# Cordless robotic pool cleaner

**Who it is for**
- Owners of small private pools who want a clean floor without a hose, a cable or a pump connection.
- Sold online by a brand that pays for every return. It arrives by parcel and must work the first time, without tools or setup.

**What it must do**
- Travel over a flat pool floor by itself, collect leaves and grit, and turn back at walls.
- Cover floors up to 100 m², down to 2.5 m deep.
- Run 100 minutes per charge.
- Hold at least 1.2 L of debris and keep back grit of 0.3 mm.
- Run only in water.
- Open, empty and rinse by hand.

**Limits**
- At most 430 x 340 x 220 mm, and under 4 kg dry.
- Battery 11.1 V nominal; rated power no more than 45 W.
- Charges within 4 hours from the brand's existing charger: 12.6 V, 2 A, two contacts 8 mm apart.

**Loads and surroundings**
- Lifted out by its handle while full of water: 90 N.
- Chlorinated or salt water, sun, sand.
- The packed product survives a 0.8 m carton drop.

**Standards and safety**
- IP68 at 2.5 m.
- Cells cleared for parcel transport under UN 38.3.
- A 12 mm test finger can't reach moving blades from outside the closed product.

**Volume, cost and making**
- 30,000 a year.
- A cheap product: between two solutions that work, the cheaper one wins.
- The maker is a plastics moulder with its own toolroom and rubber presses. It has no plastic welding line, and assembly is by hand with screwdrivers and small presses.

# The design

**One flow that sucks and pushes**

The cleaner has to move itself and pull water through a filter. Driven wheels would need a geared motor and a sealed shaft on top of the pump. If the pump's outflow leaves horizontally, it pushes the cleaner and the wheels can run free. I choose the jet.

It must also come back from a wall. Reversing a single propeller would draw water in at the outlet and flush the debris out through the inlets, or stall against flaps there. So I use two motors on one fore-and-aft axis, each with its own propeller and duct, one blowing at the nose and one at the tail. Only one runs. The idle outlet must be shut, or water would enter there and bypass the filter. An 80 mm wide flap hangs over each 76 mm mouth, closes by weight and suction, and is blown open to at most 70 degrees.

The propeller is 50 mm across in a 53 mm bore, with 36 mm pitch. I expect about 95 L/min at 3,000 rpm. Through roughly 1,600 mm² between the outlet vanes that is 1.6 kg/s at 1 m/s, or 1.6 N of thrust. At 0.2 m/s, drag on a 0.3 x 0.15 m front is about 0.9 N, and bringing the drawn-in water up to that speed takes 0.3 N, which leaves some 0.4 N for rolling and the scrapers. These figures need a tank test.

At 0.02 bar the water takes 3.2 W. With a third of the shaft power reaching it, the propeller needs about 10 W, or 0.03 N m. The motor is rated at 0.05 N m, and the rest is for seal friction. Direct drive is enough. Two 22 W motors stay within the 45 W rating.

**Battery and dry pod**

The 12.6 V charger means three lithium cells in series. The controller holds the running motor to 2.2 A, so 100 minutes take 3.7 Ah. One string of 3.5 Ah cells would stop at 89 minutes. Two packs of 2 Ah in parallel would last 101 minutes when new and fall short as they age. I take two of 2.5 Ah, with cells of the same size, for 5 Ah.

The motors lie end to end in a PC-ABS pod with a pack on each side. A trough under them lets the rest of the floor stay higher. The clear polycarbonate lid carries the board, so its lamps show through without another sealed window. Its cord seal is 2.5 mm, squeezed to 1.95 mm.

A magnetic coupling would avoid a rotating seal, but it adds magnets, a thin cup and more bearings at each end. For a cheap product I take two 5 x 12 x 4 lip seals with grease between them, on a hardened stainless shaft. Rubbing speed is only 0.8 m/s (5 mm at 3,000 rpm). Sand will wear them in time. So a strip hangs from the board between the motors, with two bare leak contacts at its foot in the trough, 6 mm below the packs. Through them the controller blocks motors and charging before salt water reaches the cells. It stores the block until service, as water runs off the contacts when the cleaner is tipped. With the pod out, its lid open and the propeller off, four screws free the cap with its motor.

**Floor, filter and steering**

Two 126 x 22 mm inlets, with silicone flaps that keep the debris in, open into a chamber 34 mm high. Less its plinths and plates, it holds about 1.65 L. A bag would need turning inside out, so I lay a flat nylon mesh with 0.27 mm openings across the whole chamber, moulded into a polypropylene frame. Clogged, it sees 0.02 bar on 56,600 mm², or 113 N upward. Three ribs across the frame take it at about 7 MPa, and ten legs of the shell hold the frame down on a sponge cord.

Silicone scrapers 170 mm long loosen dirt with thin fingers. The stainless plates that clamp them also keep weight low, while two foam floats sit high so that the cleaner sinks upright.

Two 106 mm rear wheels run on acetal bushes. A magnet in each passes a Hall probe, so the controller knows when a wall has stopped the cleaner; it also changes over after 30 seconds. Motorised steering would mean another wet drive. Instead, the user clicks the nose fork straight, or to 8 or 16 degrees either way, for turns of about 1.8 or 0.9 m radius. The detent's play makes the runs out and back differ a little.

**Opening, lifting and draining**

Screws would defeat quick emptying, and two sprung latches would both need strength to open. The shell has two rigid toes at the nose, and one latch on the tray holds its tail.

For the 90 N lift I load three parts at their worst:
- Handle: its top is 136 mm between the middles of its legs, 32 mm wide and 6 mm thick. Treated as a plain beam it sees 90 x 136 / 4 over 192 mm³, about 16 MPa. ABS yields near 40, and the stiff corners help. At 4.4 mm it would mould faster but see about 30 MPa, too thin a margin over someone's feet.
- Toes: if the low nose takes everything, each carries 45 N and about 15 N from the filter's cord. At the toe's tip, 6.6 mm from the middle of its 14 x 3 mm web, that gives about 20 MPa.
- Latch ledge: half the lift plus about 30 N from the filter's cord is 75 N. At 5.4 mm from the middle of the 3 mm wall, over 28 mm of width, that gives about 10 MPa. The lap joint would halve the wall there, so I leave it out behind the ledge.

Drain flaps in the nose, which hangs lowest, let the water out. Suction shuts them in use.

**Tools and build order**

At 30,000 a year moulds pay for themselves, so shells, ducts, wheels and pod are injection moulded. Walls are mostly 3 mm with draft along the pull. Slides form the wheel wells, duct mouths and motor barrels. Each duct is split along the motor's axis, so both halves pull straight. Silicone parts are pressed, the scraper plates stamped, and the axles cold headed from 316 stainless. Motors, packs, seals, probes, charging socket and screws are bought. With no welding line, joints are mainly screws, snaps, pressed pins and a little adhesive.

Charging and probe leads enter the pod through separate holes under 9 mm of resin, and lie in moulded clips outside it. The other leads stay inside. The controller blocks the charging contacts in water, and two electrodes tell it when it is immersed.

The motors go into their caps with the seals, then onto the pod. Packs, cord and lid follow, with a leak test through a screw hole underneath. Propellers go on next. The pod is screwed into the upturned shell and the lower duct halves close over the propellers. The tray is built separately; the filter drops in and the shell hooks on last. For service, the same screws release the pod.

**Check against the brief**

The model that follows doesn't yet have the changes asked for below, such as the bars under the test finger and the radius in the toes; they hold up its release.

- Size: met, 382 x 306 x 192 mm over latch, hub caps and handle.
- Mass: met on estimate, 3.4 kg.
- Debris: met, about 1.65 L; mesh 0.27 mm.
- Battery and power: met, 11.1 V and 44 W installed.
- Run time: met by calculation, and to be tested. With new cells and 93 percent of 5 Ah usable, 2.2 A gives 127 minutes. With a fifth of the capacity gone it gives 101, which leaves almost no margin and which a run on aged packs must confirm.
- 100 m² floor, pickup and turning back at walls: to be tested. At 0.2 m/s the scraper sweeps about 200 m² in 100 minutes, but the path is not planned. The 30-second changeover also ends a straight run at 6 m, short of the 10 m side of a square 100 m² floor, so the controller needs a longer limit before that test.
- First use without tools or setup: it comes assembled, with the fork clicked to 8 degrees; whether that setting suits most pools isn't shown and must be tried in several shapes.
- Charging: contacts and voltage met. 5 Ah at 2 A takes at least 2.5 hours; I estimate 3.5 to 4, which is up to the limit, so a full charge from empty must be timed.
- 90 N lift: the sections above hold by calculation, with least margin in the toes, at about half of what ABS bears. That sum leaves out the toes' inner corner, which is drawn sharp: it needs a radius, and the stress there must be worked out again; the handle's feet, the latch and the screws are to be tested.
- IP68 at 2.5 m, running only in water, carton drop, and life in salt water, sun and sand: to be tested. The hardened shaft resists salt less well than the 316 parts, so I must ask the motor's maker for a more resistant one. Plain ABS grows brittle in sun; the outer parts need a UV-stabilised grade, which isn't chosen yet.
- UN 38.3: to be tested; the pack supplier must show the report.
- Test finger: met from outside, with 10.4 mm or less between vanes. With the shell off, a thin finger could pass the gap of about 7 mm at a propeller's inlet; the switch and the water sensing must then keep it still. Rinsing can wet the electrodes, so bars on the duct halves must also keep a child's finger out. That need is missed: the bars' spacing and loss of flow are still to be worked out.
- Emptying by hand: met, but the shell closes only if set on nose first. Pressed straight down it won't shut, so the instructions must show this.
- Cost: not costed.

I accept some unsealed gaps above the filter: the cover's vents, the laps at the wheel arches and the joint behind the latch. They waste a little suction but let no debris out.

design.py (build123d, millimetres) builds the pieces and their assembly, and ends with product, the parts list, where each made piece names the folder of its shop programs. Its other words: bodies: what moves as one, the first standing still; joins: how the copies of a body hold; joints: a tree, each at 0 in the pose drawn; after: joints that move first; holds_by: the pair that keeps a setting, or hand, or load; stops: copies that meet at the end of a range; followers: pushed along until they touch; rolls: how it runs on the floor; springs: their two ends; cables: drawn only; order: each copy with the way it comes from, and how far; show: about six seconds of the product at work; along: threaded on before the wire is fixed; limbs: a latch, tab or flap that bends as part of its piece; yearly: how many are made in a year; spec: the ratings, loads, sizes and flows of such a product; drives: what moves each axis. Part 1 of 3:

FILE: design.py
"""Cordless pool floor cleaner, driven by two opposed water jets. The nose points to -y."""

import math
from functools import cache

from build123d import *


# Shell and tray. Outlines are the right half in plan, from nose to tail
WALL, DRAFT = 3, 1
BOTTOM_Z, SPLIT_Z, CREASE_Z, SHOULDER_Z = 14, 53, 88, 107
TURRET_Z, PANEL_Z, PANEL_TILT = 147, 159.5, 3  # heights at y = 0; both fall toward the tail
SPLIT = [(0, -185.5), (35, -184), (66, -178), (93, -163), (114, -138), (128, -98), (135, -48), (137.5, 3), (141, 46), (148, 90), (144, 120), (124, 146), (88, 171), (44, 183), (0, 185.5)]
SHOULDER = [(0, -155), (33, -153.5), (62, -148.5), (85, -140), (104, -125), (119, -97), (128.5, -48), (132, 3), (135, 46), (143, 90), (139, 117), (118, 141), (84, 160), (43, 166), (0, 167)]
TURRET = [(0, -72), (20, -71), (38, -68.5), (53, -63.5), (64, -54.5), (71.5, -39), (75.5, -14), (77, 17), (78, 50), (78, 86), (76, 111), (71, 132), (57, 153), (31, 161), (0, 162)]
PANEL = [(0, -52), (14, -51.5), (27, -50), (38, -45.5), (46, -36.5), (50.5, -22), (52.5, -2), (53.5, 24), (54, 52), (53.5, 80), (52, 101), (48.5, 118), (40, 131), (21, 135.5), (0, 136)]
BAND_Z = [43, 43, 43, 43, 43, 43, 43, 25, 25, 25, 25, 43, 43, 43, 43]  # lower edge of the tray's band, along SPLIT
FOOT_IN = [4.5, 4.5, 4.5, 5, 6, 8, 9, 5, 5, 5, 5, 6, 6, 5, 4.5]  # how far the tray's foot stands inside SPLIT
LAP_H, LAP_IN = 3, WALL / 2  # the tray's lip inside the shell's rim
FENDER_R, FENDER_X, FENDER_SLOPE, FENDER_BLEND = 81, 92, 0.12, 10
ARCH_R, WELL_X = 62, 121
RIB_STATIONS, GUIDE_STATIONS, GUIDE_H = (18, 24, 28, 48), (3, 22, 53), 14
GRIP_STATIONS, GRIP_D, GRIP_H = (9.9, 10.95, 12, 13.05, 14.1), 3.4, 15

# Hoods, mouths and flaps
HOOD = [(47.5, 116), (45, 131), (36, 142), (19, 148.7), (0, 150)]
HOOD_BLEND, SPINE_W, SPINE_H, SPINE_GROOVE = 4, 9, 1.2, 2
SCOOP = [(-109, 155), (-151, 136), (-173.8, 135.5)]
HOOD_RIBS, HOOD_RIB_PITCH, HOOD_RIB_W = 14, 5.3, 2.2
HINGE_Y, HINGE_Z, FACE_LEAN, FLAP_OPEN = 177.9, 133, 4, 70
FLAP_W, FLAP_H, FLAP_T, FLAP_BACK, KNUCKLE_D, FLAP_PIN_D, FLAP_PIN_L = 80, 36.5, 2.2, 2.8, 5.2, 2, 14
FLAP_ARCH, FLAP_LINE_Z = 1.2, -7
FLAP_HEEL = [(1.6, 1), (2.2, 3), (1.5, 3.2), (-1, 2.35)]  # it meets the hood's sill at FLAP_OPEN
EAR_X = (40.4, 44.7)
SOCKET_Z, SOCKET_W, SOCKET_H, RECESS_W, RECESS_Z = 77.5, 19.6, 12.8, 28, 66
SOCKET_L, SOCKET_EAR = 9.5, (4.5, 5, 2.5)  # its depth, and its ears behind the wall: wide, high and thick

# Top cover, in its own frame
COVER_T, DISH_W, DISH_L, DISH_Y, DISH_Z = 2.5, 46, 97, 19, 1
BUTTON_Y, BUTTON_W, BUTTON_L, BUTTON_TRAVEL = -12, 27, 19, 2
WINDOW_Y, WINDOW_W, WINDOW_L, LED_Y = 34, 5, 44, (17, 25)
VENTS = [(s * x, y) for x, y in ((36, -37), (45.5, -6), (47, 41), (45.5, 88), (36, 119)) for s in (1, -1)]
NOTCH_Y = (-42, 127)
COVER_BOSSES, COVER_BOSS_H = [(s * x, y) for x, y in ((39, -25), (20, 114)) for s in (1, -1)], 7.5

# Handle, in its own frame
HANDLE_AT, HANDLE_LEAN, HANDLE_END = (0, 125.5, 118), 33, 179.4  # the rear edge is broken at HANDLE_END for the gate
HANDLE_X, HANDLE_H, HANDLE_T, HANDLE_R, HANDLE_SPLAY, HANDLE_FLARE = 98.5, 77.5, 6, 20, 20, 0.1
HANDLE_SIDE = [(-22, -20), (32, -20), (14.5, 80), (-17, 80)]
HANDLE_RIBS, HANDLE_RIB_PITCH, HANDLE_ROUND = 12, 9, 1.5
HANDLE_FEET = [(s * x, y, z) for x, y, z in ((90, 123, 116), (92, 142, 103)) for s in (1, -1)]

# Wheels and steering
WHEEL_Y, WHEEL_R, WHEEL_W, WHEEL_X = 90, 53, 24, 124  # WHEEL_X: the inner face
SPOKES, SPOKE_GAP, TREAD_BLOCKS, DISH_R, HUB_R, HUB_Z, WEB_Z, CAP_D = 6, 9, 30, 43, 19.2, 26.5, 12, 40
AXLE_D, AXLE_L, AXLE_X, BUSH_D, BUSH_Z, BUSH_SEAT, BUSH_L = 8, 14.5, 132.5, 12, 9.6, 11.8, 13.2
MAGNET_R, MAGNET_D, MAGNET_T, MAGNET_SUNK = 36, 6, 3, 1
AXLE_HEAD, AXLE_THREAD, AXLE_KEY, AXLE_PITCH = (14, 2.8), (5, 9), (4, 2.5), 0.8  # across and long
PIVOT_Y, TRAIL, STEER, STEER_LIMIT = -150.5, 19, -8, 20  # the wheel leads the pivot
NOSE_R, NOSE_W, NOSE_PIN_D, NOSE_WELL_R, NOSE_NOTCH_W, CHEEK_R = 10, 15, 4, 29.3, 37, 7
STEM_D, STEM_Z, CLIP_Z, PEG_Y, PEG_D, PEG_H, FORK_W, CROWN_Z = 8, 26.5, 45, -14, 4, 2, 22, 22.5
LEAF_Y, LEAF_W, LEAF_T, DETENT_R, DETENT_H, DETENT_FLANK, DETENT_STEP, RIDGES = (9, 27.5), 8, 1.5, 26, 1.4, 35, 8, 4  # the fork clicks into five settings
NOSE_PIN_PROFILE = [(0, -FORK_W - 2.5), (1.6, -FORK_W - 2.5), (NOSE_PIN_D / 2, -FORK_W - 2.1), (NOSE_PIN_D / 2, 0), (3.5, 0), (3.5, 0.8), (2.8, 1.4), (0, 1.4)]
NOSE_PIN_GROOVE = (3.2, -FORK_W - 0.75, -FORK_W - 0.1)  # for a DIN 6799 clip

# Debris chamber, whose inlets and scrapers are laid out twice about its middle, and what holds the halves together
TRAY_Y, CHAMBER_W, CHAMBER_L, CHAMBER_R, FILTER_Z, FRAME_T, MESH_T = 21, 216, 270, 45, 51, 3, 0.3
INLET_Y, INLET_W, INLET_L, INLET_Z, INLET_FLAP_T, STRIP_T = -66, 126, 22, 28, 1.5, 2.5
SPONGE_D, SPONGE_GAP = 3, 2.1  # the filter's seal, free and squeezed
FRAME_RIM_H, FRAME_RIB_H = 8, 15
STRIP_Y, STRIP_X, SPIGOT_D, SPIGOT_H = 20, (-56, 0, 56), 5.4, 1.25
SCRAPER_Y, SCRAPER_L, PLATE_Z, PLATE_T, PLATE_HOLES = -26, 170, 22.2, 3, [(-60, -17), (60, -17)]
PLATE_SIZE, PLATE_Y, PLATE_HOLE_D = (SCRAPER_L + 10, 34, 3), SCRAPER_Y + 7, 6.8  # length, width, corner
CATCH_X, CATCH_Z, CATCH_W, CATCH_T, CATCH_END, CATCH_SCREWS = 52, 76, 14, 3, -133, [(0, -154), (0, -139)]
KEEPER_Y, KEEPER_Z, KEEPER_H, KEEPER_RAMP, CLOSING_TILT = (-169, -165), 21.5, 7, 32, 9  # the ramp is a tangent to the swing about the nose's rim
DRAINS, DRAIN_D, DRAIN_HOLES = [(s * CATCH_X, -153) for s in (1, -1)], 40, 5  # in the nose, which hangs lowest from the handle; their flaps also shut the keepers' windows
LATCH_Y, LATCH_Z, LATCH_W, LATCH_PIN_D, LATCH_PIN_L, LATCH_ARM, LEDGE_Z, LATCH_BEAD, LATCH_OPEN = 188.3, 38, 32, 3, 40, (4.2, 6.6), 57.5, 0.4, 178.7
LEDGE_ROOT_W, LEDGE_ROOT_LEAN, LEDGE_ROOT_PLAY = 40, 30, 0.5  # the lap is left out behind the latch's ledge
FLOAT_AT, FLOAT_SIZE, FLOAT_SEAT_Z, FLOAT_KEY = (101, -22, 103), (38, 84, 38), 88, (1.5, 50, 5)
PROBE_AT, PROBE_SCREW_Y, PROBE_SIZE = (113, WHEEL_Y, 102), 12, (8, 14, 17)

# Sealed pod, propellers and ducts
AXIS_Z, POD_WALL, POD_W, POD_L, POD_R, POD_FLOOR_Z, POD_RIM_Z, FLANGE_T, FLANGE_W = 106, 3, 118, 90, 12, 95, 132, 4, 7
BARREL_R, BARREL_Y, MOTOR_Y, MOTOR_D, MOTOR_L, MOTOR_SCREW_X, MOTOR_TAPPED = 24, 60, 67, 35.8, 57, 12.5, 5
CORD_D, CORD_DEPTH, CAP_FLANGE_T, UPSTAND_H, LUG_W = 2.5, 1.95, 3.5, 7, 11
BONDED_SEAL = (3.6, 4.9, 7.5, 1)  # for M3: the bore of its lip, the bore and outside of its steel ring, and the ring's thickness
CAP_LUGS = [(27.5, a) for a in (35, 145, 215, 325)]
LID_LUGS = [(s * 69, y, -90 * s) for s in (1, -1) for y in (-33, 0, 33)] + [(s * 31.5, t * 55, 90 - 90 * t) for s in (1, -1) for t in (1, -1)]  # place, and the turn that points y outward
POD_EARS = [(s * 73, t * 17) for s in (1, -1) for t in (1, -1)]
ENTRIES, ELECTRODES, TEST_Z = [(-30, -40), (30, -40)], [(-30, 40.5), (30, 40.5)], 79
LEAD_D, LEAD_PITCH, POTTING_D, POTTING_H, POD_CLIPS, GUARD_CLIP_Y = 2, 3.4, 8, 9, [(52, 30), (52, -14)], 100
DOME_W, DOME_L, DOME_Z, BOOT_SCREW_X = 66, 84, 149, 11
BOARD_W, BOARD_L, BOARD_R, BOARD_T, BOARD_Z, BOARD_HOLES = 54, 72, 3, 1.6, 135, [(s * 11, t * 31) for s in (1, -1) for t in (1, -1)]
LEAK_W, LEAK_T, LEAK_TAB, LEAK_Z = 10, 1, 6, 89  # the leak strip ends above the test screw's tip and below the packs
MICRO_FIT, VH, XH, PH = 3, 3.96, 2.5, 2  # pitches of the plugs; a plug fits only the sockets of its own job
PLUGS = {"charger": (-21, -25, XH), "nose motor": (-21, -8, VH), "water": (-21, 8, PH), "left pack": (-21, 24, MICRO_FIT), "hall": (21, -22, PH), "tail motor": (21, 8, VH), "right pack": (21, 24, MICRO_FIT)}
CELL_D, PACK_L, PACK_X, PAD_SIZE, PAD_T = 18.6, 69, 39.6, (10, 60, 2), 3.5
SEAL_Z, SEAL_D, SEAL_L, SHAFT_D, SHAFT_Z, SHIM_T = 6.3, 12, 4, 5, (18, 30, 38), 1  # along the motor's axis, from its face
SEAT_D, SEAT_FLAT, THREAD_PITCH = 4, 1.5, 0.7
PROP_D, PROP_HUB_D, PROP_L, PROP_PITCH, BLADES, BLADE_SPAN = 50, 11, 12.2, 36, 4, 66
DUCT_R, DUCT_WALL, DUCT_Y, MOUTH_W, MOUTH_Z = 28.5, 2, (74.5, 104, 175), 76, (99, 129.5)
DUCT_EARS, DUCT_EAR_L, DUCT_BOSS = [(s * 35.5, 108) for s in (1, -1)], 14, 6.8
VANES, VANE_PITCH, VANE_Y = 5, 12, 158

# Thread-forming screws 2.9 and 3.5: pilot hole, clearance hole, boss
PILOT, CLEAR, BOSS = 2.3, 3.2, 6.2
LID_PILOT = 2.5  # wider in polycarbonate
BIG_PILOT, BIG_CLEAR, BIG_BOSS = 2.8, 3.9, 7.4
PIN_GRIP = 0.09  # interference of the pins in their moulded holes; knurls, which bite 0.2 more, are drawn plain

FLOOR_Z, BOSS_X = BOTTOM_Z + WALL, AXLE_X - 1
PACK_H = CELL_D * (1 + math.sqrt(3) / 2)
UP, DOWN = (Align.CENTER, Align.CENTER, Align.MIN), (Align.CENTER, Align.CENTER, Align.MAX)
FLIP = Rot(180, 0, 0)
ENDS = [Rot(0, 0, 180), Rot(0, 0, 0)]  # turn what is built at the tail to the nose, or leave it
SIDES = [Pos(0, WHEEL_Y, WHEEL_R) * Rot(0, 0, a) * Rot(0, 90, 0) for a in (0, 180)]  # z along each axle, outward
TWICE = [Pos(0, TRAY_Y) * Rot(0, 0, a) for a in (0, 180)]
CATCHES = [Pos(s * CATCH_X, 0) for s in (1, -1)]
LUGS = [Pos(x, y) * Rot(0, 0, a) for x, y, a in LID_LUGS]
MOTORS = [end * Pos(0, MOTOR_Y, AXIS_Z) * Rot(-90, 0, 0) for end in ENDS]
FLAPS = [Rot(0, 0, a) * Pos(0, -HINGE_Y, HINGE_Z) * Rot(-FACE_LEAN, 0, 0) for a in (0, 180)]
COVER = Pos(0, 0, PANEL_Z) * Rot(-PANEL_TILT, 0, 0)
HANDLE = Pos(HANDLE_AT) * Rot(-HANDLE_LEAN, 0, 0)
FORK = Pos(0, PIVOT_Y) * Rot(0, 0, STEER)
NOSE_AXLE = FORK * Pos(0, -TRAIL, NOSE_R) * Rot(0, 90, 0)
SOCKET = FLAPS[0] * Pos(0, FLAP_BACK, SOCKET_Z - HINGE_Z) * Rot(90, 0, 0)


# ---------------------------------------------------------------- drafted features

def tan(angle):
    return math.tan(math.radians(angle))


def polar(radius, angle):
    return radius * math.cos(math.radians(angle)), radius * math.sin(math.radians(angle))


def spot(place, *point):
    return tuple((place * Pos(*point)).position)


def peg(d, z0, z1, draft=DRAFT):
    """A boss or core pin: d across at z0, widening by its draft toward z1."""
    plane, h = Plane((0, 0, z0), (1, 0, 0), (0, 0, z1 - z0)), abs(z1 - z0)
    return Solid.make_cone(d / 2, d / 2 + h * tan(draft), h, plane) if draft else Solid.make_cylinder(d / 2, h, plane)


def rod(d, z0, z1):
    return peg(d, z0, z1, 0)


def pilot(d, mouth, floor):
    """A screw's cored hole, which has its size 4 mm behind the mouth."""
    return peg(d + 8 * tan(0.55), mouth, floor, -0.55)


def waisted(d, z0, z1):
    """A bore that two core pins form: d across where they meet."""
    mouth = d / 2 + (z1 - z0) / 2 * tan(0.55)
    return turned([(0, z0), (mouth, z0), (d / 2, (z0 + z1) / 2), (mouth, z1), (0, z1)])


def slab(w, l, r, z0, z1, draft=DRAFT):
    """A rib, pad or pocket: w by l with corners r at z0, widening by its draft toward z1."""
    wires = []
    for z, more in ((z0, 0), (z1, abs(z1 - z0) * tan(draft))):
        wire = Wire.make_rect(w + 2 * more, l + 2 * more)
        wires.append(Pos(0, 0, z) * (wire.fillet_2d(r + more, wire.vertices()) if r else wire))
    return Solid.make_loft(wires, ruled=True)


def box(x0, x1, y0, y1, z0, z1):
    return Solid.make_box(x1 - x0, y1 - y0, z1 - z0, Plane((x0, y0, z0)))


def across(profile, width):
    """A side profile (y, z), width wide about x = 0."""
    return Solid.extrude(Face(Wire.make_polygon([(-width / 2, y, z) for y, z in profile])), (width, 0, 0))


def turned(profile):
    """A profile (r, z) revolved about z."""
    return Solid.revolve(Face(Wire.make_polygon([(r, 0, z) for r, z in profile])), 360, Axis.Z)


def at(points, shape):
    return [Pos(*p) * shape for p in points]


# ---------------------------------------------------------------- the skin

def stations(outline):
    """Four points to each span of a half outline."""
    ways = [Vector(outline[1][0], 0), Vector(-outline[-2][0], 0)]
    curve = Edge.make_spline([Vector(*p) for p in outline], ways, parameters=list(range(len(outline))), scale=False).geom_adaptor()
    return [Vector(curve.Value(k / 4)) for k in range(4 * len(outline) - 3)]


def eased(values):
    return [a + (b - a) * (1 - math.cos(k * math.pi / 4)) / 2 for a, b in zip(values, values[1:]) for k in range(4)] + values[-1:]


def headings(ring):
    return [Vector(1, 0, 0), *((b - a).normalized() for a, b in zip(ring, ring[2:])), Vector(-1, 0, 0)]


def inset(ring, by, z):
    by, z = (v if isinstance(v, list) else [v] * len(ring) for v in (by, z))
    return [Vector(p.X, p.Y, h) + Vector(-t.Y, t.X).normalized() * d for p, t, d, h in zip(ring, headings(ring), by, z)]


def sloped(outline, z):
    return [Vector(p.X, p.Y, z - p.Y * tan(PANEL_TILT)) for p in stations(outline)]


def swept(low, high, count, straight, power):
    """Rings of a hollow sweep that leaves low flat and reaches high steep."""
    steps = [(s := k / (count - 1), straight * s + (1 - straight) * s**power) for k in range(count)]
    return [[Vector(a.X + (b.X - a.X) * s, a.Y + (b.Y - a.Y) * s, a.Z + (b.Z - a.Z) * h) for a, b in zip(low, high)] for s, h in steps]


def over_fender(p):
    """A point of the deck, lifted onto the fender and its blend."""
    r, dy = FENDER_R - (p.X - FENDER_X) * FENDER_SLOPE, p.Y - WHEEL_Y
    z = WHEEL_R + r - dy**2 / (2 * r) - dy**4 / (8 * r**3) - 0.02 * max(FENDER_X - p.X, 0) ** 2
    return Vector(p.X, p.Y, max(z, p.Z) + max(FENDER_BLEND - abs(z - p.Z), 0) ** 2 / (4 * FENDER_BLEND))


def hollowed(rings, wall, below=None, above=None):
    """Rings, listed upward, moved in by a wall; below and above are the inward normals of closed ends."""
    moved = []
    for i, ring in enumerate(rings):
        moved.append([])
        for j, (p, t) in enumerate(zip(ring, headings(ring))):
            a = (p - rings[i - 1][j]).cross(t).normalized() if i else below
            b = (rings[i + 1][j] - p).cross(t).normalized() if i + 1 < len(rings) else above
            a, b = b if a is None else a, a if b is None else b
            moved[-1].append(p + (a + b) * (wall / (1 + a.dot(b))))
    return moved


def half_curve(ring):
    return Edge.make_spline(ring, [Vector(ring[1].X, 0, 0), Vector(-ring[-2].X, 0, 0)], parameters=list(range(len(ring))), scale=False)


def skinned(bands):
    """A solid lofted through bands of rings, with a crease between two bands."""
    faces = [f for band in bands for f in Shell.make_loft([Wire([half_curve(r)]) for r in band], ruled=len(band) == 2).faces()]
    ends = [Face(Wire([e, e.mirror(Plane.YZ)])) for e in (half_curve(bands[0][0]), half_curve(bands[-1][-1]))]
    return Solid(Shell(faces + [f.mirror(Plane.YZ) for f in faces] + ends)).fix()


@cache
def shell_skin(wall=0.0):
    """Skirt, bevel, deck with fenders, and crown; with a wall, the room inside them."""
    split = stations(SPLIT)
    deck = [[over_fender(p) for p in ring] for ring in swept(inset(stations(SHOULDER), 0, SHOULDER_Z), sloped(TURRET, TURRET_Z), 11, 0.22, 2.7)]
    rings = [inset(split, 0, SPLIT_Z), inset(split, 1.2, CREASE_Z), *deck, *swept(deck[-1], sloped(PANEL, PANEL_Z), 5, 0.45, 2)[1:]]
    if wall:
        rings = [inset(split, wall, SPLIT_Z - 1), *hollowed(rings, wall, above=-COVER.z_axis.direction)[1:]]
    return skinned([rings[:2], rings[1:3], rings[2:13], rings[12:]])


@cache
def tray_skin(wall=0.0):
    """Chamfer, foot, step, band and lip; with a wall, the room inside them."""
    split, band, foot = stations(SPLIT), eased(BAND_Z), eased(FOOT_IN)
    rings = [inset(split, [f + 3 for f in foot], BOTTOM_Z), inset(split, foot, BOTTOM_Z + 3), inset(split, 3.5, [z - 4 for z in band]), inset(split, 0.8, band), inset(split, 0, SPLIT_Z)]
    if wall:
        rings = [*hollowed(rings, wall, below=Vector(0, 0, 1))[:-1], inset(split, wall, SPLIT_Z + LAP_H + 1)]
    else:
        rings += [inset(split, LAP_IN + 0.15, SPLIT_Z), inset(split, LAP_IN + 0.2, SPLIT_Z + LAP_H - 0.9), inset(split, LAP_IN + 0.6, SPLIT_Z + LAP_H)]
    return skinned(list(zip(rings, rings[1:])))


def face_y(z, wall=0.0):
    """The leaning face that carries the nose flap and the socket."""
    return -HINGE_Y + FLAP_BACK + wall - (HINGE_Z - z) * tan(FACE_LEAN)


@cache
def hood_barrel(wall=0.0):
    arch = [(x - wall * math.cos(math.radians(a)), z - wall * math.sin(math.radians(a))) for (x, z), a in zip(HOOD, (2, 22, 56, 80, 90))]
    (x, z), foot = arch[0], HOOD[0][0] + 1.2 - wall
    with BuildPart() as barrel:
        with BuildSketch(Plane.XZ.offset(52 - wall)):
            with BuildLine():
                Spline(arch + [(-a, b) for a, b in arch[-2::-1]], tangents=[(-0.035, 1), (-0.035, -1)], tangent_scalars=[1, 1])
                Polyline((x, z), (foot, 82), (-foot, 82), (-x, z))
            make_face()
        extrude(amount=135)
    return barrel.part


@cache
def hood(wall=0.0):
    """The nose's hood, scooped down to the flap's hinge; with a wall, the room in it."""
    sill, low = HINGE_Z - 1.3, CREASE_Z - 2.5 - wall
    top = [(y + wall * 0.2, z - wall * 1.05) for y, z in SCOOP]
    front = [(top[-1][0] + 0.1, sill), (face_y(sill), sill)] if not wall else [(face_y(sill - 1, wall) + 1, top[-1][1]), (face_y(sill - 1, wall), sill - 1)]
    profile = [(-45, low), (-45, top[0][1]), *(top[:-1] if wall else top), *front, (face_y(low, wall), low)]
    with BuildPart() as part:
        add(hood_barrel(wall))
        add(across(profile, 120), mode=Mode.INTERSECT)
    return part.part


def hood_blend():
    """The hollow where the nose's hood meets the deck, on the right; it runs out at the shoulder and at the spine."""
    deck, side, arch = (min(solid.faces(), key=lambda f: f.distance_to(p)) for solid, p in ((shell_skin(), (60, -110, 115)), (hood_barrel(), (50, -100, 100)), (hood_barrel(), (0, -100, 155))))
    root, sections = Wire([e for face in (side, arch) for e in deck.intersect(face).edges()]), []
    for p in (root @ (k / 32) for k in range(1, 32)):
        up, out = deck.normal_at(p), (arch if p.Z > HOOD[0][1] else side).normal_at(p)
        leg = HOOD_BLEND * min(1, (p.Y - SHOULDER[2][1] + 5) / 15, p.X / 28)
        a, b = (p + (n - m * n.dot(m)).normalized() * leg - m * 0.4 for n, m in ((out, up), (up, out)))
        sections.append(Wire([Edge.make_bezier(a, p + (up + out) * 0.25, b), *Wire.make_polygon([b, p - (up + out) * 0.8, a], close=False).edges()]))
    return Solid.make_loft(sections)


def hood_spine():
    top = HOOD[-1][1]
    with BuildPart() as spine:
        add(Pos(0, -95) * slab(SPINE_W - 1.4, 47.5, 1, top + SPINE_H, top - 0.6, 30))
        add(Pos(0, -97) * slab(SPINE_GROOVE, 41, 0.9, top - 0.3, top + SPINE_H + 0.1, 8), mode=Mode.SUBTRACT)
    return spine.part


def socket_recess(wall=0.0):
    with BuildPart() as recess:
        add(Pos(0, -180) * slab(RECESS_W + 2 * wall, 30, 0, RECESS_Z - wall, 96, 0.7))
        add(across([(face_y(60, wall), 60), (face_y(100, wall), 100), (-200, 100), (-200, 60)], 60), mode=Mode.INTERSECT)
    return recess.part


def cups(wall=0.0):
    """Pockets for the bosses of cover and handle; with a wall, what they take of the room."""
    grow = 0.8 * wall
    return [Pos(spot(COVER, x, y, 0)[:2]) * peg(BOSS + 1.4 + 2 * grow, PANEL_Z - 22, PANEL_Z + 8, 0.5) & COVER * box(-60, 60, -60, 140, -COVER_BOSS_H - grow, 9) for x, y in COVER_BOSSES] + [
        Pos(x, y) * peg(BIG_BOSS + 0.5 + 2 * wall, z - wall, z + 24) for x, y, z in HANDLE_FEET]


@cache
def shell_room(wall=WALL):
    with BuildPart() as room:
        add([shell_skin(wall), hood(wall), hood(wall).mirror(Plane.XZ)])
        add([socket_recess(wall), *cups(wall)], mode=Mode.SUBTRACT)
    return room.part


def wheel_well(radius, x0, x1, draft=0.0):
    """The arch over the right wheel, open downward, from x0 out to x1, widening by its draft toward x1."""
    wires = []
    for x, r in ((x0, radius), (x1, radius + (x1 - x0) * tan(draft))):
        arc = [Vector(x, WHEEL_Y + dy, WHEEL_R + dz) for dy, dz in (polar(r, a) for a in (1.5, 90, 178.5))]
        feet = [Vector(x, p.Y + s * (p.Z + 40) * tan(1.5), -40) for p, s in ((arc[2], -1), (arc[0], 1))]
        wires.append(Wire([Edge.make_three_point_arc(*arc), *Wire.make_polygon([arc[2], *feet, arc[0]], close=False).edges()]))
    return Solid.make_loft(wires, ruled=True)


def well_back(x):
    return Pos(x, 0, WHEEL_R) * Rot(0, 0.8, 0) * box(0, 90, -50, 250, -120, 120)


def paired(shape):
    return [shape, shape.mirror(Plane.YZ)]


def duct_section(y, half, low, high, power, side):
    """The upper (side 1) or lower half of the duct's outline at y: an ellipse at power 2."""
    rise = (high if side > 0 else low) - AXIS_Z
    fine = [(math.copysign(abs(c) ** (2 / power), c), max(s, 0) ** (2 / power) * (k % 240 > 0)) for k in range(241) for c, s in [polar(1, k * 0.75)]]
    fine = [Vector(u * (half - v * abs(rise) * tan(1.5) * min(power - 2, 1)), y, AXIS_Z + v * rise) for u, v in fine]
    path = Wire.make_polygon(fine, close=False)
    ways = [Vector(-tan(1.5), 0, way * side).normalized() * (path.length / 20) for way in (1, -1)]
    return Edge.make_spline([path @ (k / 20) for k in range(21)], ways, parameters=list(range(21)), scale=False)


def duct_outline(y, wall, side):
    s = min(max((y - DUCT_Y[1]) / (DUCT_Y[2] - 6 - DUCT_Y[1]), 0), 1)
    mix = lambda a, b: a + (b - a) * s * s * (3 - 2 * s)
    return duct_section(y, mix(DUCT_R, MOUTH_W / 2) - wall, mix(AXIS_Z - DUCT_R, MOUTH_Z[0]) + wall, mix(AXIS_Z + DUCT_R, MOUTH_Z[1]) - wall, mix(2, 6 if side > 0 else 4), side)


def mouth():
    """The window in the tail's face that the duct plugs into."""
    return Solid.extrude(Face(Wire([duct_outline(DUCT_Y[2] - 5, -0.25, side) for side in (1, -1)])), (0, 12, 0))


def socket_window():
    return SOCKET * slab(SOCKET_W + 0.2, SOCKET_H + 0.2, 2, -WALL - 0.5, 1, FACE_LEAN + 0.6)


def flap_pin_holes():
    return [f * Rot(0, s * 90, 0) * rod(FLAP_PIN_D - PIN_GRIP, EAR_X[0] - 0.2, EAR_X[1] + 1) for f in FLAPS for s in (1, -1)]


def hood_ribs():
    with BuildPart() as ribs:
        with GridLocations(HOOD_RIB_PITCH, 0, HOOD_RIBS, 1):
            add(Pos(0, -146) * slab(HOOD_RIB_W - 0.5, 48, 0.8, 150, 130))
        add(across([(-121, 149.4), (-168, 138.8), (-171, 137), (-171, 134.5), (-151, 135), (-121, 148.4)], 100), mode=Mode.INTERSECT)
        add(hood_barrel(0.9), mode=Mode.INTERSECT)
    return ribs.part


def grip_ribs():
    line = half_curve(inset(stations(SPLIT), 0.55, SPLIT_Z)).geom_adaptor()
    with BuildPart() as rib:
        add(peg(GRIP_D, GRIP_H + 1, 0, 0.7))
        fillet(rib.edges().group_by(Axis.Z)[-1], 1.5)
    return [Pos(s * line.Value(k).X(), line.Value(k).Y(), SPLIT_Z) * rib.part for k in GRIP_STATIONS for s in (1, -1)]


def on_rim(station):
    """A frame on the floor under the split line, with y pointing inward."""
    split = stations(SPLIT)
    return Plane(split[station], headings(split)[station], (0, 0, 1))


def ledge_root(play=0.0):
    """Where the shell keeps its whole wall, to carry the latch's ledge; with play, the gap for it in the tray's lip"""
    return Pos(SPLIT[-1]) * slab(LEDGE_ROOT_W + 2 * play, 4 * WALL, 0, SPLIT_Z, SPLIT_Z + LAP_H + 1, LEDGE_ROOT_LEAN)


def shell_bosses():
    """Each boss under the shell: its place, seat height, outside, pilot hole and that hole's depth"""
    return [*((x, y, POD_RIM_Z, BIG_BOSS, BIG_PILOT, 9.8) for x, y in POD_EARS),
            *((x, t * y, AXIS_Z + WALL, DUCT_BOSS, BIG_PILOT, 28) for x, y in DUCT_EARS for t in (1, -1)),
            *((*spot(c, x, y, CATCH_Z), BOSS, PILOT, 26) for c in CATCHES for x, y in CATCH_SCREWS),
            *((s * FLOAT_AT[0], FLOAT_AT[1], FLOAT_SEAT_Z, BOSS, PILOT, 20) for s in (1, -1)),
            *((s * PROBE_AT[0], PROBE_AT[1] + t * PROBE_SCREW_Y, PROBE_AT[2], BOSS, PILOT, 24) for s in (1, -1) for t in (1, -1))]


def shell_fins():
    """Fins that hold the filter down, seats of the catches, keys of the floats, bulkheads at the ducts, and ribs in the skirt"""
    rest, low, edge, end, bulkhead = FILTER_Z + FRAME_T, SPLIT_Z + LAP_H + 2, CHAMBER_W / 2 - 6, CHAMBER_L / 2 - 6, DUCT_EARS[0][1]
    fins = [Pos(edge + w / 2, y) * slab(w, 1.3, 0, z, 140, 0.55) for y in (-70, 23) for w, z in ((12, rest), (40, low))]
    fins += [Pos(edge + 4.25, bulkhead) * slab(8.5, 1.3, 0, rest, 140, 0.55), Pos(edge + 2.5, bulkhead + 6) * slab(1.3, 12, 0, rest, 140, 0.55)]
    fins += [Pos(55, TRAY_Y + end + l / 2) * slab(1.1, l, 0, z, 145, 0.55) for l, z in ((9, rest), (36, low))]
    fins += [Pos(CATCH_X, TRAY_Y - end - l / 2) * slab(1.3, l, 0, z, 145, 0.55) for l, z in ((9, rest), (20, low), (76, CATCH_Z))]
    fins += [Pos(CATCH_X, KEEPER_Y[0] - 8) * slab(1.3, 16, 0, low, CATCH_Z + 1, 0.55)]
    fins += [Pos(FLOAT_AT[:2]) * slab(*FLOAT_KEY[:2], 0, FLOAT_AT[2] - FLOAT_KEY[2], 130)]
    fins += [Pos(74, bulkhead) * slab(73, 1.3, 0, AXIS_Z + WALL + 2, PANEL_Z, 0.55), Pos(88, -92) * slab(84, 1.3, 0, 98, 135, 0.55)]
    fins += [on_rim(k) * slab(1.3, 20, 0, low, 125, 0.55) for k in RIB_STATIONS]
    return [f for fin in fins for f in paired(fin)]


# ---------------------------------------------------------------- shell and what it carries

@cache
def make_shell():
    split = stations(SPLIT)
    with BuildPart() as inside:
        add(shell_fins() + [Pos(x, y) * peg(d, z, PANEL_Z, 0.55) for x, y, z, d, _, _ in shell_bosses()])
        add(shell_room(WALL / 2), mode=Mode.INTERSECT)
    with BuildPart() as shell:
        add([shell_skin(), hood(), hood().mirror(Plane.XZ)])
        add(paired(hood_blend()))
        add(socket_recess(), mode=Mode.SUBTRACT)
        with BuildSketch(Plane.YZ.offset(EAR_X[0])) as ear:
            Polygon((-180.4, 131), (-174, 128), (-169, 128), (-170, 136), (-173, 138.3), (-180.2, 138.3), align=None)
            fillet(ear.vertices().sort_by(Axis.X)[:2], 2)
        ear = extrude(ear.sketch, EAR_X[1] - EAR_X[0], mode=Mode.PRIVATE)
        ledge = [(-4.7, SPLIT_Z), (3.6, SPLIT_Z), (3.55, LEDGE_Z - 1.2), (1.7, LEDGE_Z - 0.05), (1.1, LEDGE_Z), (0.1, LEDGE_Z - 0.8), (-4.7, LEDGE_Z - 0.8)]
        add([end * e for end in ENDS for e in paired(ear)] + hood_ribs().solids() + grip_ribs() + [hood_spine(), Pos(0, LATCH_Y) * across(ledge, LATCH_W - 4)])
        add(shell_room(), mode=Mode.SUBTRACT)
        add(skinned([[inset(split, LAP_IN - 0.05, SPLIT_Z - 1), inset(split, LAP_IN + 0.05, SPLIT_Z + LAP_H + 0.3)]]) - ledge_root(), mode=Mode.SUBTRACT)
        add(inside.part)
        add(paired(wheel_well(ARCH_R, WELL_X, 160)) + cups(), mode=Mode.SUBTRACT)
        add([end * mouth() for end in ENDS] + [socket_window()], mode=Mode.SUBTRACT)
        add(flap_pin_holes(), mode=Mode.SUBTRACT)
        holes = [COVER * Pos(0, DISH_Y) * slab(DISH_W + 6, DISH_L + 6, 7, -WALL - 1, 1, 0)]
        holes += [Pos(spot(COVER, x, y, 0)) * rod(3.5, -5, 1) for x, y in VENTS]
        holes += [Pos(spot(COVER, 0, y + math.copysign(3, y), 0)) * rod(2.5, -5, 1) for y in NOTCH_Y]
        holes += [Pos(spot(COVER, x, y, -COVER_BOSS_H)) * rod(CLEAR + 0.3, -3, 1) for x, y in COVER_BOSSES]
        holes += at(HANDLE_FEET, rod(BIG_CLEAR, -4, 1))
        holes += [Pos(x, y, z) * pilot(d, 0, depth) for x, y, z, _, d, depth in shell_bosses()]
        holes += at(DUCT_EARS, peg(3.6, AXIS_Z + WALL + 30, PANEL_Z))  # the long bosses are cored from under the cover
        add(holes, mode=Mode.SUBTRACT)
    return shell.part


def make_cover():
    panel = stations(PANEL)
    with BuildPart() as cover:
        edge = [inset(panel, 0.2, 0), inset(panel, 0.22, 1.2), inset(panel, 1.4, COVER_T)]
        add(skinned([edge[:2], edge[1:]]))
        add(Pos(0, DISH_Y) * slab(DISH_W + 4, DISH_L + 4, 6, -DISH_Z, 0, 3))
        add(at(COVER_BOSSES, peg(BOSS, -COVER_BOSS_H, 0)))
        add(Pos(0, DISH_Y) * slab(DISH_W - 2, DISH_L - 2, 4, DISH_Z, COVER_T + 0.5, 30), mode=Mode.SUBTRACT)
        with BuildSketch():
            for y in NOTCH_Y:
                out = y + math.copysign(12, y)
                Polygon(*[(-19, y), (-27, out), (27, out), (19, y)][::1 if y < 0 else -1], align=None)
            with Locations(*VENTS):
                Circle(1.3)
        extrude(amount=COVER_T, mode=Mode.SUBTRACT)
        with BuildSketch(Plane.XY.offset(-DISH_Z)):
            with Locations((0, BUTTON_Y)):
                RectangleRounded(BUTTON_W + 0.5, BUTTON_L + 0.5, 4.25)
            with Locations((0, WINDOW_Y)):
                RectangleRounded(WINDOW_W + 0.2, WINDOW_L + 0.2, 1.6)
        extrude(amount=2 * DISH_Z, mode=Mode.SUBTRACT)
        add(at(COVER_BOSSES, pilot(PILOT, -COVER_BOSS_H, 0.8)), mode=Mode.SUBTRACT)
    return cover.part


def under_cover(y, z):
    """Where the level z lies in the cover's frame, at y."""
    return (z - PANEL_Z + y * math.sin(math.radians(PANEL_TILT))) / math.cos(math.radians(PANEL_TILT))


def make_button():
    top, flange = DISH_Z + 2.8, -DISH_Z - 1.2
    with BuildPart() as button:
        add(slab(BUTTON_W - 0.1, BUTTON_L - 0.1, 4, top, -DISH_Z, 0.6))
        fillet(button.edges().group_by(Axis.Z)[-1], 1)
        add(slab(BUTTON_W + 3, BUTTON_L + 3, 5, flange, -DISH_Z, 0))
        add(slab(BUTTON_W - 3.4, BUTTON_L - 3.4, 2.5, top - 1.6, flange), mode=Mode.SUBTRACT)
        add(peg(3, under_cover(BUTTON_Y, DOME_Z + 5), top - 1))  # stem, which the boot presses up by 0.2
        add(at([(6.3, 0), (-6.3, 0)], peg(2.6, under_cover(BUTTON_Y, DOME_Z + 3.2) + BUTTON_TRAVEL + 0.05, top - 1)))  # stops
    return button.part


def make_window():
    flange = -DISH_Z - 1.5
    with BuildPart() as window:
        add(slab(WINDOW_W - 0.1, WINDOW_L - 0.1, 1.5, DISH_Z + 1.2, -DISH_Z))
        fillet(window.edges().group_by(Axis.Z)[-1], 0.8)
        add(slab(WINDOW_W + 3, WINDOW_L + 3, 2, flange, -DISH_Z, 0))
        add(slab(1.6, WINDOW_L - 20, 0.6, 0, flange, 2).moved(Pos(0, 8)), mode=Mode.SUBTRACT)
        add([Pos(0, y - WINDOW_Y) * peg(3.4, under_cover(y, DOME_Z) + 0.8, flange + 2.6) for y in LED_Y])  # light pipes
    return window.part


def handle_arch(inside):
    """The handle's outer arch, or one that lies so far inside it."""
    with BuildPart() as arch:
        for y in (-60, 60):
            foot = HANDLE_X + HANDLE_FLARE * y - inside / math.cos(math.radians(HANDLE_SPLAY))
            corners = [(foot - z * tan(HANDLE_SPLAY), z) for z in (-70, HANDLE_H - inside)]
            with BuildSketch(Plane.XZ.offset(-y)) as section:
                Polygon(*corners, *[(-x, z) for x, z in corners[::-1]], align=None)
                fillet(section.vertices().group_by(Axis.Y)[-1], HANDLE_R - inside)
        loft(ruled=True)
    return arch.part


def make_handle():
    with BuildPart() as strap:
        add(handle_arch(0))
        add(handle_arch(HANDLE_T), mode=Mode.SUBTRACT)
        add(across(HANDLE_SIDE, 260), mode=Mode.INTERSECT)
        front = min(strap.faces(), key=lambda f: f.normal_at().Y)
        fillet([e for e in front.edges() if e.center().Z > HANDLE_SIDE[0][1] + 1], HANDLE_ROUND)
        with GridLocations(HANDLE_RIB_PITCH, 0, HANDLE_RIBS, 1):
            add(Pos(0, 15.4) * slab(2.6, 60, 0, HANDLE_H - HANDLE_T - 1.3, HANDLE_H - HANDLE_T + 0.5, HANDLE_LEAN + 2) & across(HANDLE_SIDE, 260))
    with BuildPart() as feet:
        add(at(HANDLE_FEET, peg(BIG_BOSS - 0.4, 0, 32, 0.55)))
        add(HANDLE * (handle_arch(0.6) & across([(y - math.copysign(0.6, y), z) for y, z in HANDLE_SIDE], 260)), mode=Mode.INTERSECT)
    with BuildPart() as handle:
        add(HANDLE * strap.part)
        add(Pos(0, 0, 0.3) * shell_skin(), mode=Mode.SUBTRACT)
        add(feet.part)
        add(at(HANDLE_FEET, pilot(BIG_PILOT, 0, 20)), mode=Mode.SUBTRACT)
        split(bisect_by=Plane.XZ.offset(-HANDLE_END), keep=Keep.TOP)
    return handle.part


def flap_bores():
    return [Rot(0, s * 90, 0) * rod(FLAP_PIN_D + 0.25, EAR_X[1] - FLAP_PIN_L - 1, FLAP_W / 2 + 1) for s in (1, -1)]


def make_flap():
    with BuildPart() as flap:
        with BuildSketch(Plane.XZ.offset(-FLAP_BACK)) as plate:
            with BuildLine():
                Polyline((-FLAP_W / 2, -FLAP_H), (-FLAP_W / 2, 0), (FLAP_W / 2, 0), (FLAP_W / 2, -FLAP_H))
                ThreePointArc((FLAP_W / 2, -FLAP_H), (0, FLAP_ARCH - FLAP_H), (-FLAP_W / 2, -FLAP_H))
            make_face()
            fillet(plate.vertices().group_by(Axis.Y)[0], 2.5)
        extrude(amount=FLAP_T)
        with BuildSketch(Plane.YZ):
            Circle(KNUCKLE_D / 2)
            Polygon((1, 0), (-2.2, -1.2), (-0.2, -5.5), (1, -5.5), align=None)
            Polygon(*FLAP_HEEL, align=None)
        extrude(amount=FLAP_W / 2, both=True)
        add(at([(x, 0) for x in (-19.5, 0, 19.5)], Rot(-90, 0, 0) * slab(17.5, 2, 0.8, -0.6, KNUCKLE_D)), mode=Mode.SUBTRACT)  # cored from behind
        add(Pos(0, FLAP_BACK - FLAP_T, FLAP_LINE_Z) * across([(0.4, 0), (-0.1, 0.7), (-0.1, -0.7)], FLAP_W + 2), mode=Mode.SUBTRACT)
        add(flap_bores(), mode=Mode.SUBTRACT)
    return flap.part


def ramp_z(y):
    """The underside of a keeper."""
    return KEEPER_Z + (y - KEEPER_Y[0]) * tan(KEEPER_RAMP)


def catch_room():
    """The drafted sides and ends of a catch."""
    tip = KEEPER_Y[0] + 0.4
    return Pos(0, (tip + CATCH_END) / 2) * slab(CATCH_W, CATCH_END - tip, 0, FLOOR_Z, CATCH_Z, 0.55)


def make_catch():
    """A rigid toe. The shell is set on nose first, and as its tail comes down the toe swings in under the tray's keeper"""
    tip, web, under = KEEPER_Y[0], KEEPER_Y[1] + 1.4, CATCH_Z - CATCH_T
    low, high = ramp_z(tip) - 0.1, ramp_z(web) - 0.1
    with BuildPart() as catch:
        with BuildSketch(Plane.YZ):
            Polygon((tip, low), (tip, low - 2.6), (tip + 2, low - 2.6), (web + CATCH_T, high - 2), (CATCH_END, under), (CATCH_END + 1, under), (CATCH_END + 1, CATCH_Z), (web + 0.6, CATCH_Z), (web, high), align=None)
        extrude(amount=CATCH_W, both=True)
        add(catch_room(), mode=Mode.INTERSECT)
        add(Pos(0, web + 0.6 + CATCH_T + 20) * slab(CATCH_W - 3.8, 40, 0, under, FLOOR_Z, 0.55), mode=Mode.SUBTRACT)  # between two gussets
        add(at(CATCH_SCREWS, rod(CLEAR, under, CATCH_Z)), mode=Mode.SUBTRACT)
    return catch.part


def make_latch():
    """Swings up over the shell's ledge. A thumb on the ribbed pad, below the hook, springs the bead in; a finger behind the lip frees it"""
    lip, (inner, outer) = LEDGE_Z - LATCH_Z, LATCH_ARM
    pad = [p for z in (lip - 7.5, lip - 5, lip - 2.5) for p in ((outer, z), (outer + 0.6, z + 0.6), (outer + 0.6, z + 1.2), (outer, z + 1.8))]
    hook = [(inner - 1, lip + 2.4), (-1.6, lip + 2.4), (-2.6, lip + 1.4), (-2.6, lip + 0.1), (-0.7, lip - LATCH_BEAD), (0.1, lip - LATCH_BEAD), (0.7, lip), (inner - 0.8, lip), (inner, lip - 0.8)]
    with BuildPart() as latch:
        with BuildSketch(Plane.YZ):
            Circle(3.5)
            Polygon((0, 0), (3, -1.7), (outer, 4), *pad, (outer, lip + 1.5), (outer + 1.8, lip + 6), (outer - 0.2, lip + 6), *hook, (inner, 5.5), (2, 2.6), align=None)
        extrude(amount=LATCH_W / 2, both=True, taper=0.55)
        add(Rot(0, 90, 0) * waisted(LATCH_PIN_D + 0.2, -LATCH_W / 2, LATCH_W / 2), mode=Mode.SUBTRACT)
    return latch.part


def float_keyway():
    w, l, deep = FLOAT_KEY
    return slab(w + 0.2, l + 0.6, 0, -deep, 0)


def make_float():
    """Rights the cleaner as it sinks. A fin of the shell keys it"""
    w, l, h = FLOAT_SIZE
    seat = FLOAT_SEAT_Z - FLOAT_AT[2]
    with BuildPart() as block:
        add(slab(w - 2, l - 2, 8, -h, 0, 1.5))
        fillet(block.edges().group_by(Axis.Z)[0], 3)
        add([peg(BOSS + 0.3, seat, 0), peg(12, seat, -h, 1.5), float_keyway()], mode=Mode.SUBTRACT)
    return block.part


# ---------------------------------------------------------------- tray and what it carries

def nose_well(wall=0.0):
    """The room of the fork, and the notch in the tray's foot before it."""
    notch = Pos(0, -NOSE_WELL_R) * slab(NOSE_NOTCH_W + 2 * wall, 20, 0, FLOOR_Z - 0.1 + wall, BOTTOM_Z - 1)
    return Pos(0, PIVOT_Y) * (peg(2 * (NOSE_WELL_R + wall), STEM_Z + wall, BOTTOM_Z - 1, 0.6) + notch)


def peg_groove(wall=0.0):
    """The blind groove whose ends stop the fork's peg; with a wall, the hood over it."""
    with BuildPart() as groove:
        with BuildSketch(Plane((0, PIVOT_Y, STEM_Z))):
            SlotArc(Edge.make_circle(-PEG_Y, start_angle=270 - STEER_LIMIT + 0.6, end_angle=270 + STEER_LIMIT - 0.6), PEG_D + 0.3 + 2 * wall)
        extrude(amount=PEG_H + 0.3 + wall)
    return groove.part


def stem_bore():
    return Pos(0, PIVOT_Y) * peg(STEM_D - 0.15, CLIP_Z, STEM_Z, 0.55)


def detent_tooth(length, height):
    """A ridge that lies along y at DETENT_R, with its land at z = 0 and its root at height."""
    return Pos(0, DETENT_R) * Rot(0, 0, 90) * across([(s * (0.2 + abs(z) * tan(DETENT_FLANK)), z) for s, z in ((1, 0), (1, height), (-1, height), (-1, 0))], length)


def inlet_recesses():
    """The throats of the inlets, and the pockets that core their plinths."""
    throat = slab(INLET_W, INLET_L, 1.5, INLET_Z + 1, BOTTOM_Z - 1)
    pocket = Pos(0, STRIP_Y - 2) * slab(INLET_W, 8.6, 1.5, INLET_Z - WALL, BOTTOM_Z - 1)
    return [t * Pos(0, INLET_Y) * s for t in TWICE for s in (throat, pocket)]


def keeper_windows():
    """The ways of the steel that forms the keepers' ramps."""
    near, far = KEEPER_Y
    under_ramp = across([(near - 2, 0), (far + 2, 0), *((y, ramp_z(y)) for y in (far + 2, near - 2))], 60)
    return [c * (Pos(0, (near + far) / 2) * slab(CATCH_W + 2, far - near + 0.05, 0, ramp_z(far) + 0.5, BOTTOM_Z - 1, 0.55) & under_ramp) for c in CATCHES]


def guide_rib():
    """Centres the shell before its rim reaches the lip."""
    top = SPLIT_Z + GUIDE_H
    side = across([(1.8, FLOOR_Z - 1), (1.8, SPLIT_Z + LAP_H - 0.5), (WALL + 0.35, SPLIT_Z + LAP_H - 0.5), (WALL + 0.4, SPLIT_Z + LAP_H + 3), (6.6, top), (8.6, top), (13, FLOOR_Z - 1)], 9)
    return side & slab(1.4, 40, 0, top, FLOOR_Z - 1, 0.55)


def chamber_band(outer, inner, z0, z1, draft):
    """A wall whose faces lie so far outside the debris chamber's at z0, thickening by its draft toward z1."""
    out, within = (slab(CHAMBER_W + 2 * by, CHAMBER_L + 2 * by, CHAMBER_R + by, z0, z1, way) for by, way in ((outer, draft), (inner, -draft)))
    return out - within


def axle_boss():
    """For a heat-set insert, with four gussets."""
    gussets = [Rot(0, 0, a) * (slab(1.6, 44, 0, BOSS_X - 1.5, WELL_X - 1) & peg(11, BOSS_X - 1.5, WELL_X - 1, 55)) for a in (0, 90)]
    return Pos(0, WHEEL_Y, WHEEL_R) * Rot(0, 90, 0) * (peg(12, BOSS_X, WELL_X - 1) + gussets - rod(6, BOSS_X - 9.5, BOSS_X))


def well_void():
    return wheel_well(ARCH_R, WELL_X - 3, 200, 0.6) & well_back(WELL_X)


def latch_pin_hole():
    return Pos(0, LATCH_Y, LATCH_Z) * Rot(0, 90, 0) * rod(LATCH_PIN_D - PIN_GRIP, -LATCH_PIN_L / 2 - 1, LATCH_PIN_L / 2 + 1)

@cache
def make_tray():
    (near, far), top = KEEPER_Y, KEEPER_Z + KEEPER_H
    with BuildPart() as housing:  # over the right wheel, up under the fender, whose rear end swings past it
        add([tray_skin(WALL / 2) & box(0, 200, 0, 200, 0, SPLIT_Z + 2), Pos(0, -0.35) * shell_skin(WALL + 0.3) & box(0, 200, 0, 200, SPLIT_Z + 2, 130)])
        add(wheel_well(ARCH_R + WALL, WELL_X - 5, 160) & well_back(WELL_X - WALL), mode=Mode.INTERSECT)
    with BuildPart() as tower:  # steering well
        add(nose_well(WALL))
        add(tray_skin(WALL / 2), mode=Mode.INTERSECT)
        add([Pos(0, PIVOT_Y) * peg(STEM_D + 4.6, CLIP_Z - 0.2, STEM_Z + 1), peg_groove(2.4)])
    with BuildPart() as keepers:  # for the nose catches
        with Locations(*CATCHES):
            add(at([(s * (CATCH_W / 2 + 2), far - 7) for s in (1, -1)], slab(2.4, 14, 0, top + 0.2, BOTTOM_Z, 0.55)))
            add(across([(near, KEEPER_Z), (far, KEEPER_Z), (far - 0.05, top - 2), (far - 1, top), (near + 0.1, top)], CATCH_W + 5))
        add(tray_skin(WALL / 2), mode=Mode.INTERSECT)
    with BuildPart() as guides:
        add([rib for k in GUIDE_STATIONS for rib in paired(on_rim(k) * guide_rib())])
        add(tray_skin(WALL / 2 + 0.5) + box(-200, 200, -200, 200, SPLIT_Z, SPLIT_Z + GUIDE_H + 1), mode=Mode.INTERSECT)
    with BuildPart() as tray:
        add(tray_skin())
        add(at([(s * (LATCH_W / 2 + 2.3), LATCH_Y - 2.2) for s in (1, -1)], slab(3.6, 11, 0, LATCH_Z - 4, SPLIT_Z - 0.6, 0.6)))  # latch lugs
        add(tray_skin(WALL), mode=Mode.SUBTRACT)
        add(ledge_root(LEDGE_ROOT_PLAY), mode=Mode.SUBTRACT)
        add(paired(housing.part) + [tower.part, keepers.part, guides.part])
        add(Pos(0, TRAY_Y) * chamber_band(0, -2, FILTER_Z - SPONGE_GAP, FLOOR_Z - 1, 0.6))
        with Locations(*TWICE):
            add(Pos(0, INLET_Y + 5.7) * slab(INLET_W + 5, 38.4, 4, INLET_Z, FLOOR_Z - 1))
            add(at(PLATE_HOLES, peg(BOSS, PLATE_Z + PLATE_T - 0.05, FLOOR_Z - 1)))
            add(at([(0, y) for y in (SCRAPER_Y - 7, SCRAPER_Y + 20)], slab(SCRAPER_L, 1.8, 0, PLATE_Z, FLOOR_Z - 1)))
        add([nose_well(), *paired(well_void())], mode=Mode.SUBTRACT)
        add(inlet_recesses() + keeper_windows(), mode=Mode.SUBTRACT)
        add(paired(axle_boss()))
        with Locations(*TWICE):
            add(at([(x, INLET_Y + STRIP_Y) for x in STRIP_X], peg(BOSS, BOTTOM_Z + 1.5, INLET_Z - 1)))
            add(at([(x, INLET_Y + STRIP_Y) for x in STRIP_X], pilot(PILOT, INLET_Z, INLET_Z - 10.5)) + at(PLATE_HOLES, pilot(PILOT, PLATE_Z + PLATE_T, FLOOR_Z - 1.1)), mode=Mode.SUBTRACT)
        with BuildSketch(Plane.XY.offset(BOTTOM_Z)):
            with Locations(*TWICE):
                with Locations((0, SCRAPER_Y)):
                    Rectangle(SCRAPER_L + 0.6, 2.4)
            with Locations(*DRAINS):
                Circle(2.1)
                with PolarLocations(11, DRAIN_HOLES, -30, 60 * DRAIN_HOLES):
                    Circle(4)
        extrude(amount=WALL, mode=Mode.SUBTRACT)
        add([peg_groove(), stem_bore(), latch_pin_hole()], mode=Mode.SUBTRACT)
        with Locations((0, PIVOT_Y, STEM_Z - DETENT_H)):  # the ridges between the steering's settings
            with PolarLocations(0, RIDGES, -DETENT_STEP * (RIDGES - 1) / 2, DETENT_STEP * RIDGES):
                add(detent_tooth(4.4, DETENT_H + 0.1))
    return tray.part


def make_inlet_flap():
    """Lifted by the inflow; keeps the debris in when the cleaner is pulled out"""
    with BuildPart() as flap:
        with BuildSketch():
            with Locations((0, 5.4)):
                RectangleRounded(INLET_W + 6, 38.8, 4)
            with Locations(*[(x, STRIP_Y) for x in STRIP_X]):
                Circle(SPIGOT_D / 2 + 0.2, mode=Mode.SUBTRACT)
        extrude(amount=INLET_FLAP_T)
        with GridLocations(24, 0, 6, 1):
            add(Pos(0, -1) * slab(1.5, 22, 0.6, INLET_FLAP_T + 1.5, INLET_FLAP_T - 0.1, 3))
    return flap.part


def make_inlet_strip():
    """Squeezes an inlet flap's edge by a sixth, until its spigots seat"""
    screws = [(x, 0) for x in STRIP_X]
    with BuildPart() as strip:
        with BuildSketch():
            SlotOverall(INLET_W + 6, 8)
        extrude(amount=STRIP_T)
        add(at(screws, peg(SPIGOT_D, -SPIGOT_H, 0)))
        add(at(screws, peg(CLEAR, STRIP_T, -SPIGOT_H, 0.55)), mode=Mode.SUBTRACT)
    return strip.part


def make_scraper():
    """A slit blade whose thin fingers brush the floor; a trim plate squeezes the ridge on its head"""
    room, fingers = PLATE_Z - FLOOR_Z, 9 - FLOOR_Z
    with BuildPart() as scraper:
        add([slab(SCRAPER_L + 4, 7, 1, room - 0.8, 0, 2), slab(SCRAPER_L, 1.8, 0.6, room + 0.8, room - 1, 10), slab(SCRAPER_L - 0.4, 1.8, 0, fingers, 0), slab(SCRAPER_L - 1.4, 0.6, 0, -FLOOR_Z, fingers, 1.3)])
        with GridLocations(10, 0, 16, 1):
            add(slab(1.5, 4, 0, fingers, -FLOOR_Z), mode=Mode.SUBTRACT)
    return scraper.part


def make_trim_plate():
    """Holds a scraper and keeps the cleaner's weight low"""
    with BuildPart() as plate:
        with BuildSketch():
            RectangleRounded(*PLATE_SIZE)
            with Locations(*[(x, y - PLATE_Y) for x, y in PLATE_HOLES]):
                Circle(PLATE_HOLE_D / 2, mode=Mode.SUBTRACT)
        extrude(amount=PLATE_T)
    return plate.part


def make_drain_flap():
    """An umbrella under the tray: suction shuts it, the water inside opens it"""
    with BuildPart() as flap:
        add(turned([(0, -1.8), (6, -1.8), (DRAIN_D / 2, -0.8), (DRAIN_D / 2, 0), (2, 0), (2, WALL), (2.6, WALL + 0.1), (2.6, WALL + 0.8), (1.2, WALL + 4), (1, WALL + 6.5), (0, WALL + 6.5)]))
    return flap.part


def mesh_size():
    return CHAMBER_W - 9, CHAMBER_L - 9, CHAMBER_R - 4.5


def make_filter_mesh():
    """Nylon, 270 micron openings"""
    with BuildPart() as mesh:
        with BuildSketch():
            RectangleRounded(*mesh_size())
        extrude(amount=MESH_T)
    return mesh.part


def filter_rib():
    """Deep in the middle, and as low as the rim under the floats."""
    end, top, low = CHAMBER_W / 2 - 8, FRAME_T + FRAME_RIB_H, FRAME_T + FRAME_RIM_H - 0.2
    half = [(end, 0), (end, low), (78, low), (45, top)]
    return Rot(0, 0, 90) * across(half + [(-x, z) for x, z in half[::-1]], 6) & slab(CHAMBER_W, 1.8, 0, top, FRAME_T - 0.5, 0.6)


def make_filter_frame():
    """Moulded over its mesh. Its groove holds the sponge cord that seals on the debris chamber's wall"""
    with BuildPart() as frame:
        with BuildSketch():
            RectangleRounded(CHAMBER_W + 5, CHAMBER_L + 5, CHAMBER_R + 2.5)
            RectangleRounded(CHAMBER_W - 18, CHAMBER_L - 18, CHAMBER_R - 9, mode=Mode.SUBTRACT)
            with GridLocations(CHAMBER_W / 4, 0, 3, 1):
                Rectangle(4, CHAMBER_L - 10)
            with GridLocations(0, CHAMBER_L / 4, 1, 3):
                Rectangle(CHAMBER_W - 10, 4)
        extrude(amount=FRAME_T)
        add([chamber_band(outer, inner, 0, -4.4, -0.6) for outer, inner in ((2.5, SPONGE_D / 2 - 1.05), (-SPONGE_D / 2 - 0.95, -4.2))])
        add(chamber_band(-7.5, -9, FRAME_T + FRAME_RIM_H, 0, 0.6))
        with GridLocations(0, CHAMBER_L / 4, 1, 3):  # they bear the suction on a clogged mesh, and are the frame's grip
            add(filter_rib())
        add(make_filter_mesh(), mode=Mode.SUBTRACT)
    return frame.part


# ---------------------------------------------------------------- wheels

def wheel_channel():
    """The ring that cores the tyre from behind."""
    return turned([(DISH_R + 2.9, -1), (WHEEL_R - 3.6, -1), (WHEEL_R - 4, WHEEL_W - 4), (DISH_R + 3.3, WHEEL_W - 1.5)])


def wheel_lobe_cores():
    return [Rot(0, 0, 360 * k / SPOKES) * Pos(HUB_R + 4.6, 0) * peg(4, HUB_Z - WALL, WEB_Z - 1) for k in range(SPOKES)]


def cap_leg_windows():
    return [Rot(0, 0, a) * ((rod(2 * HUB_R, WEB_Z - 1, WEB_Z + WALL + 0.5) - rod(2 * HUB_R - 8, 0, 30)) & box(0, 30, -6, 6, 0, 30)) for a in (0, 180)]
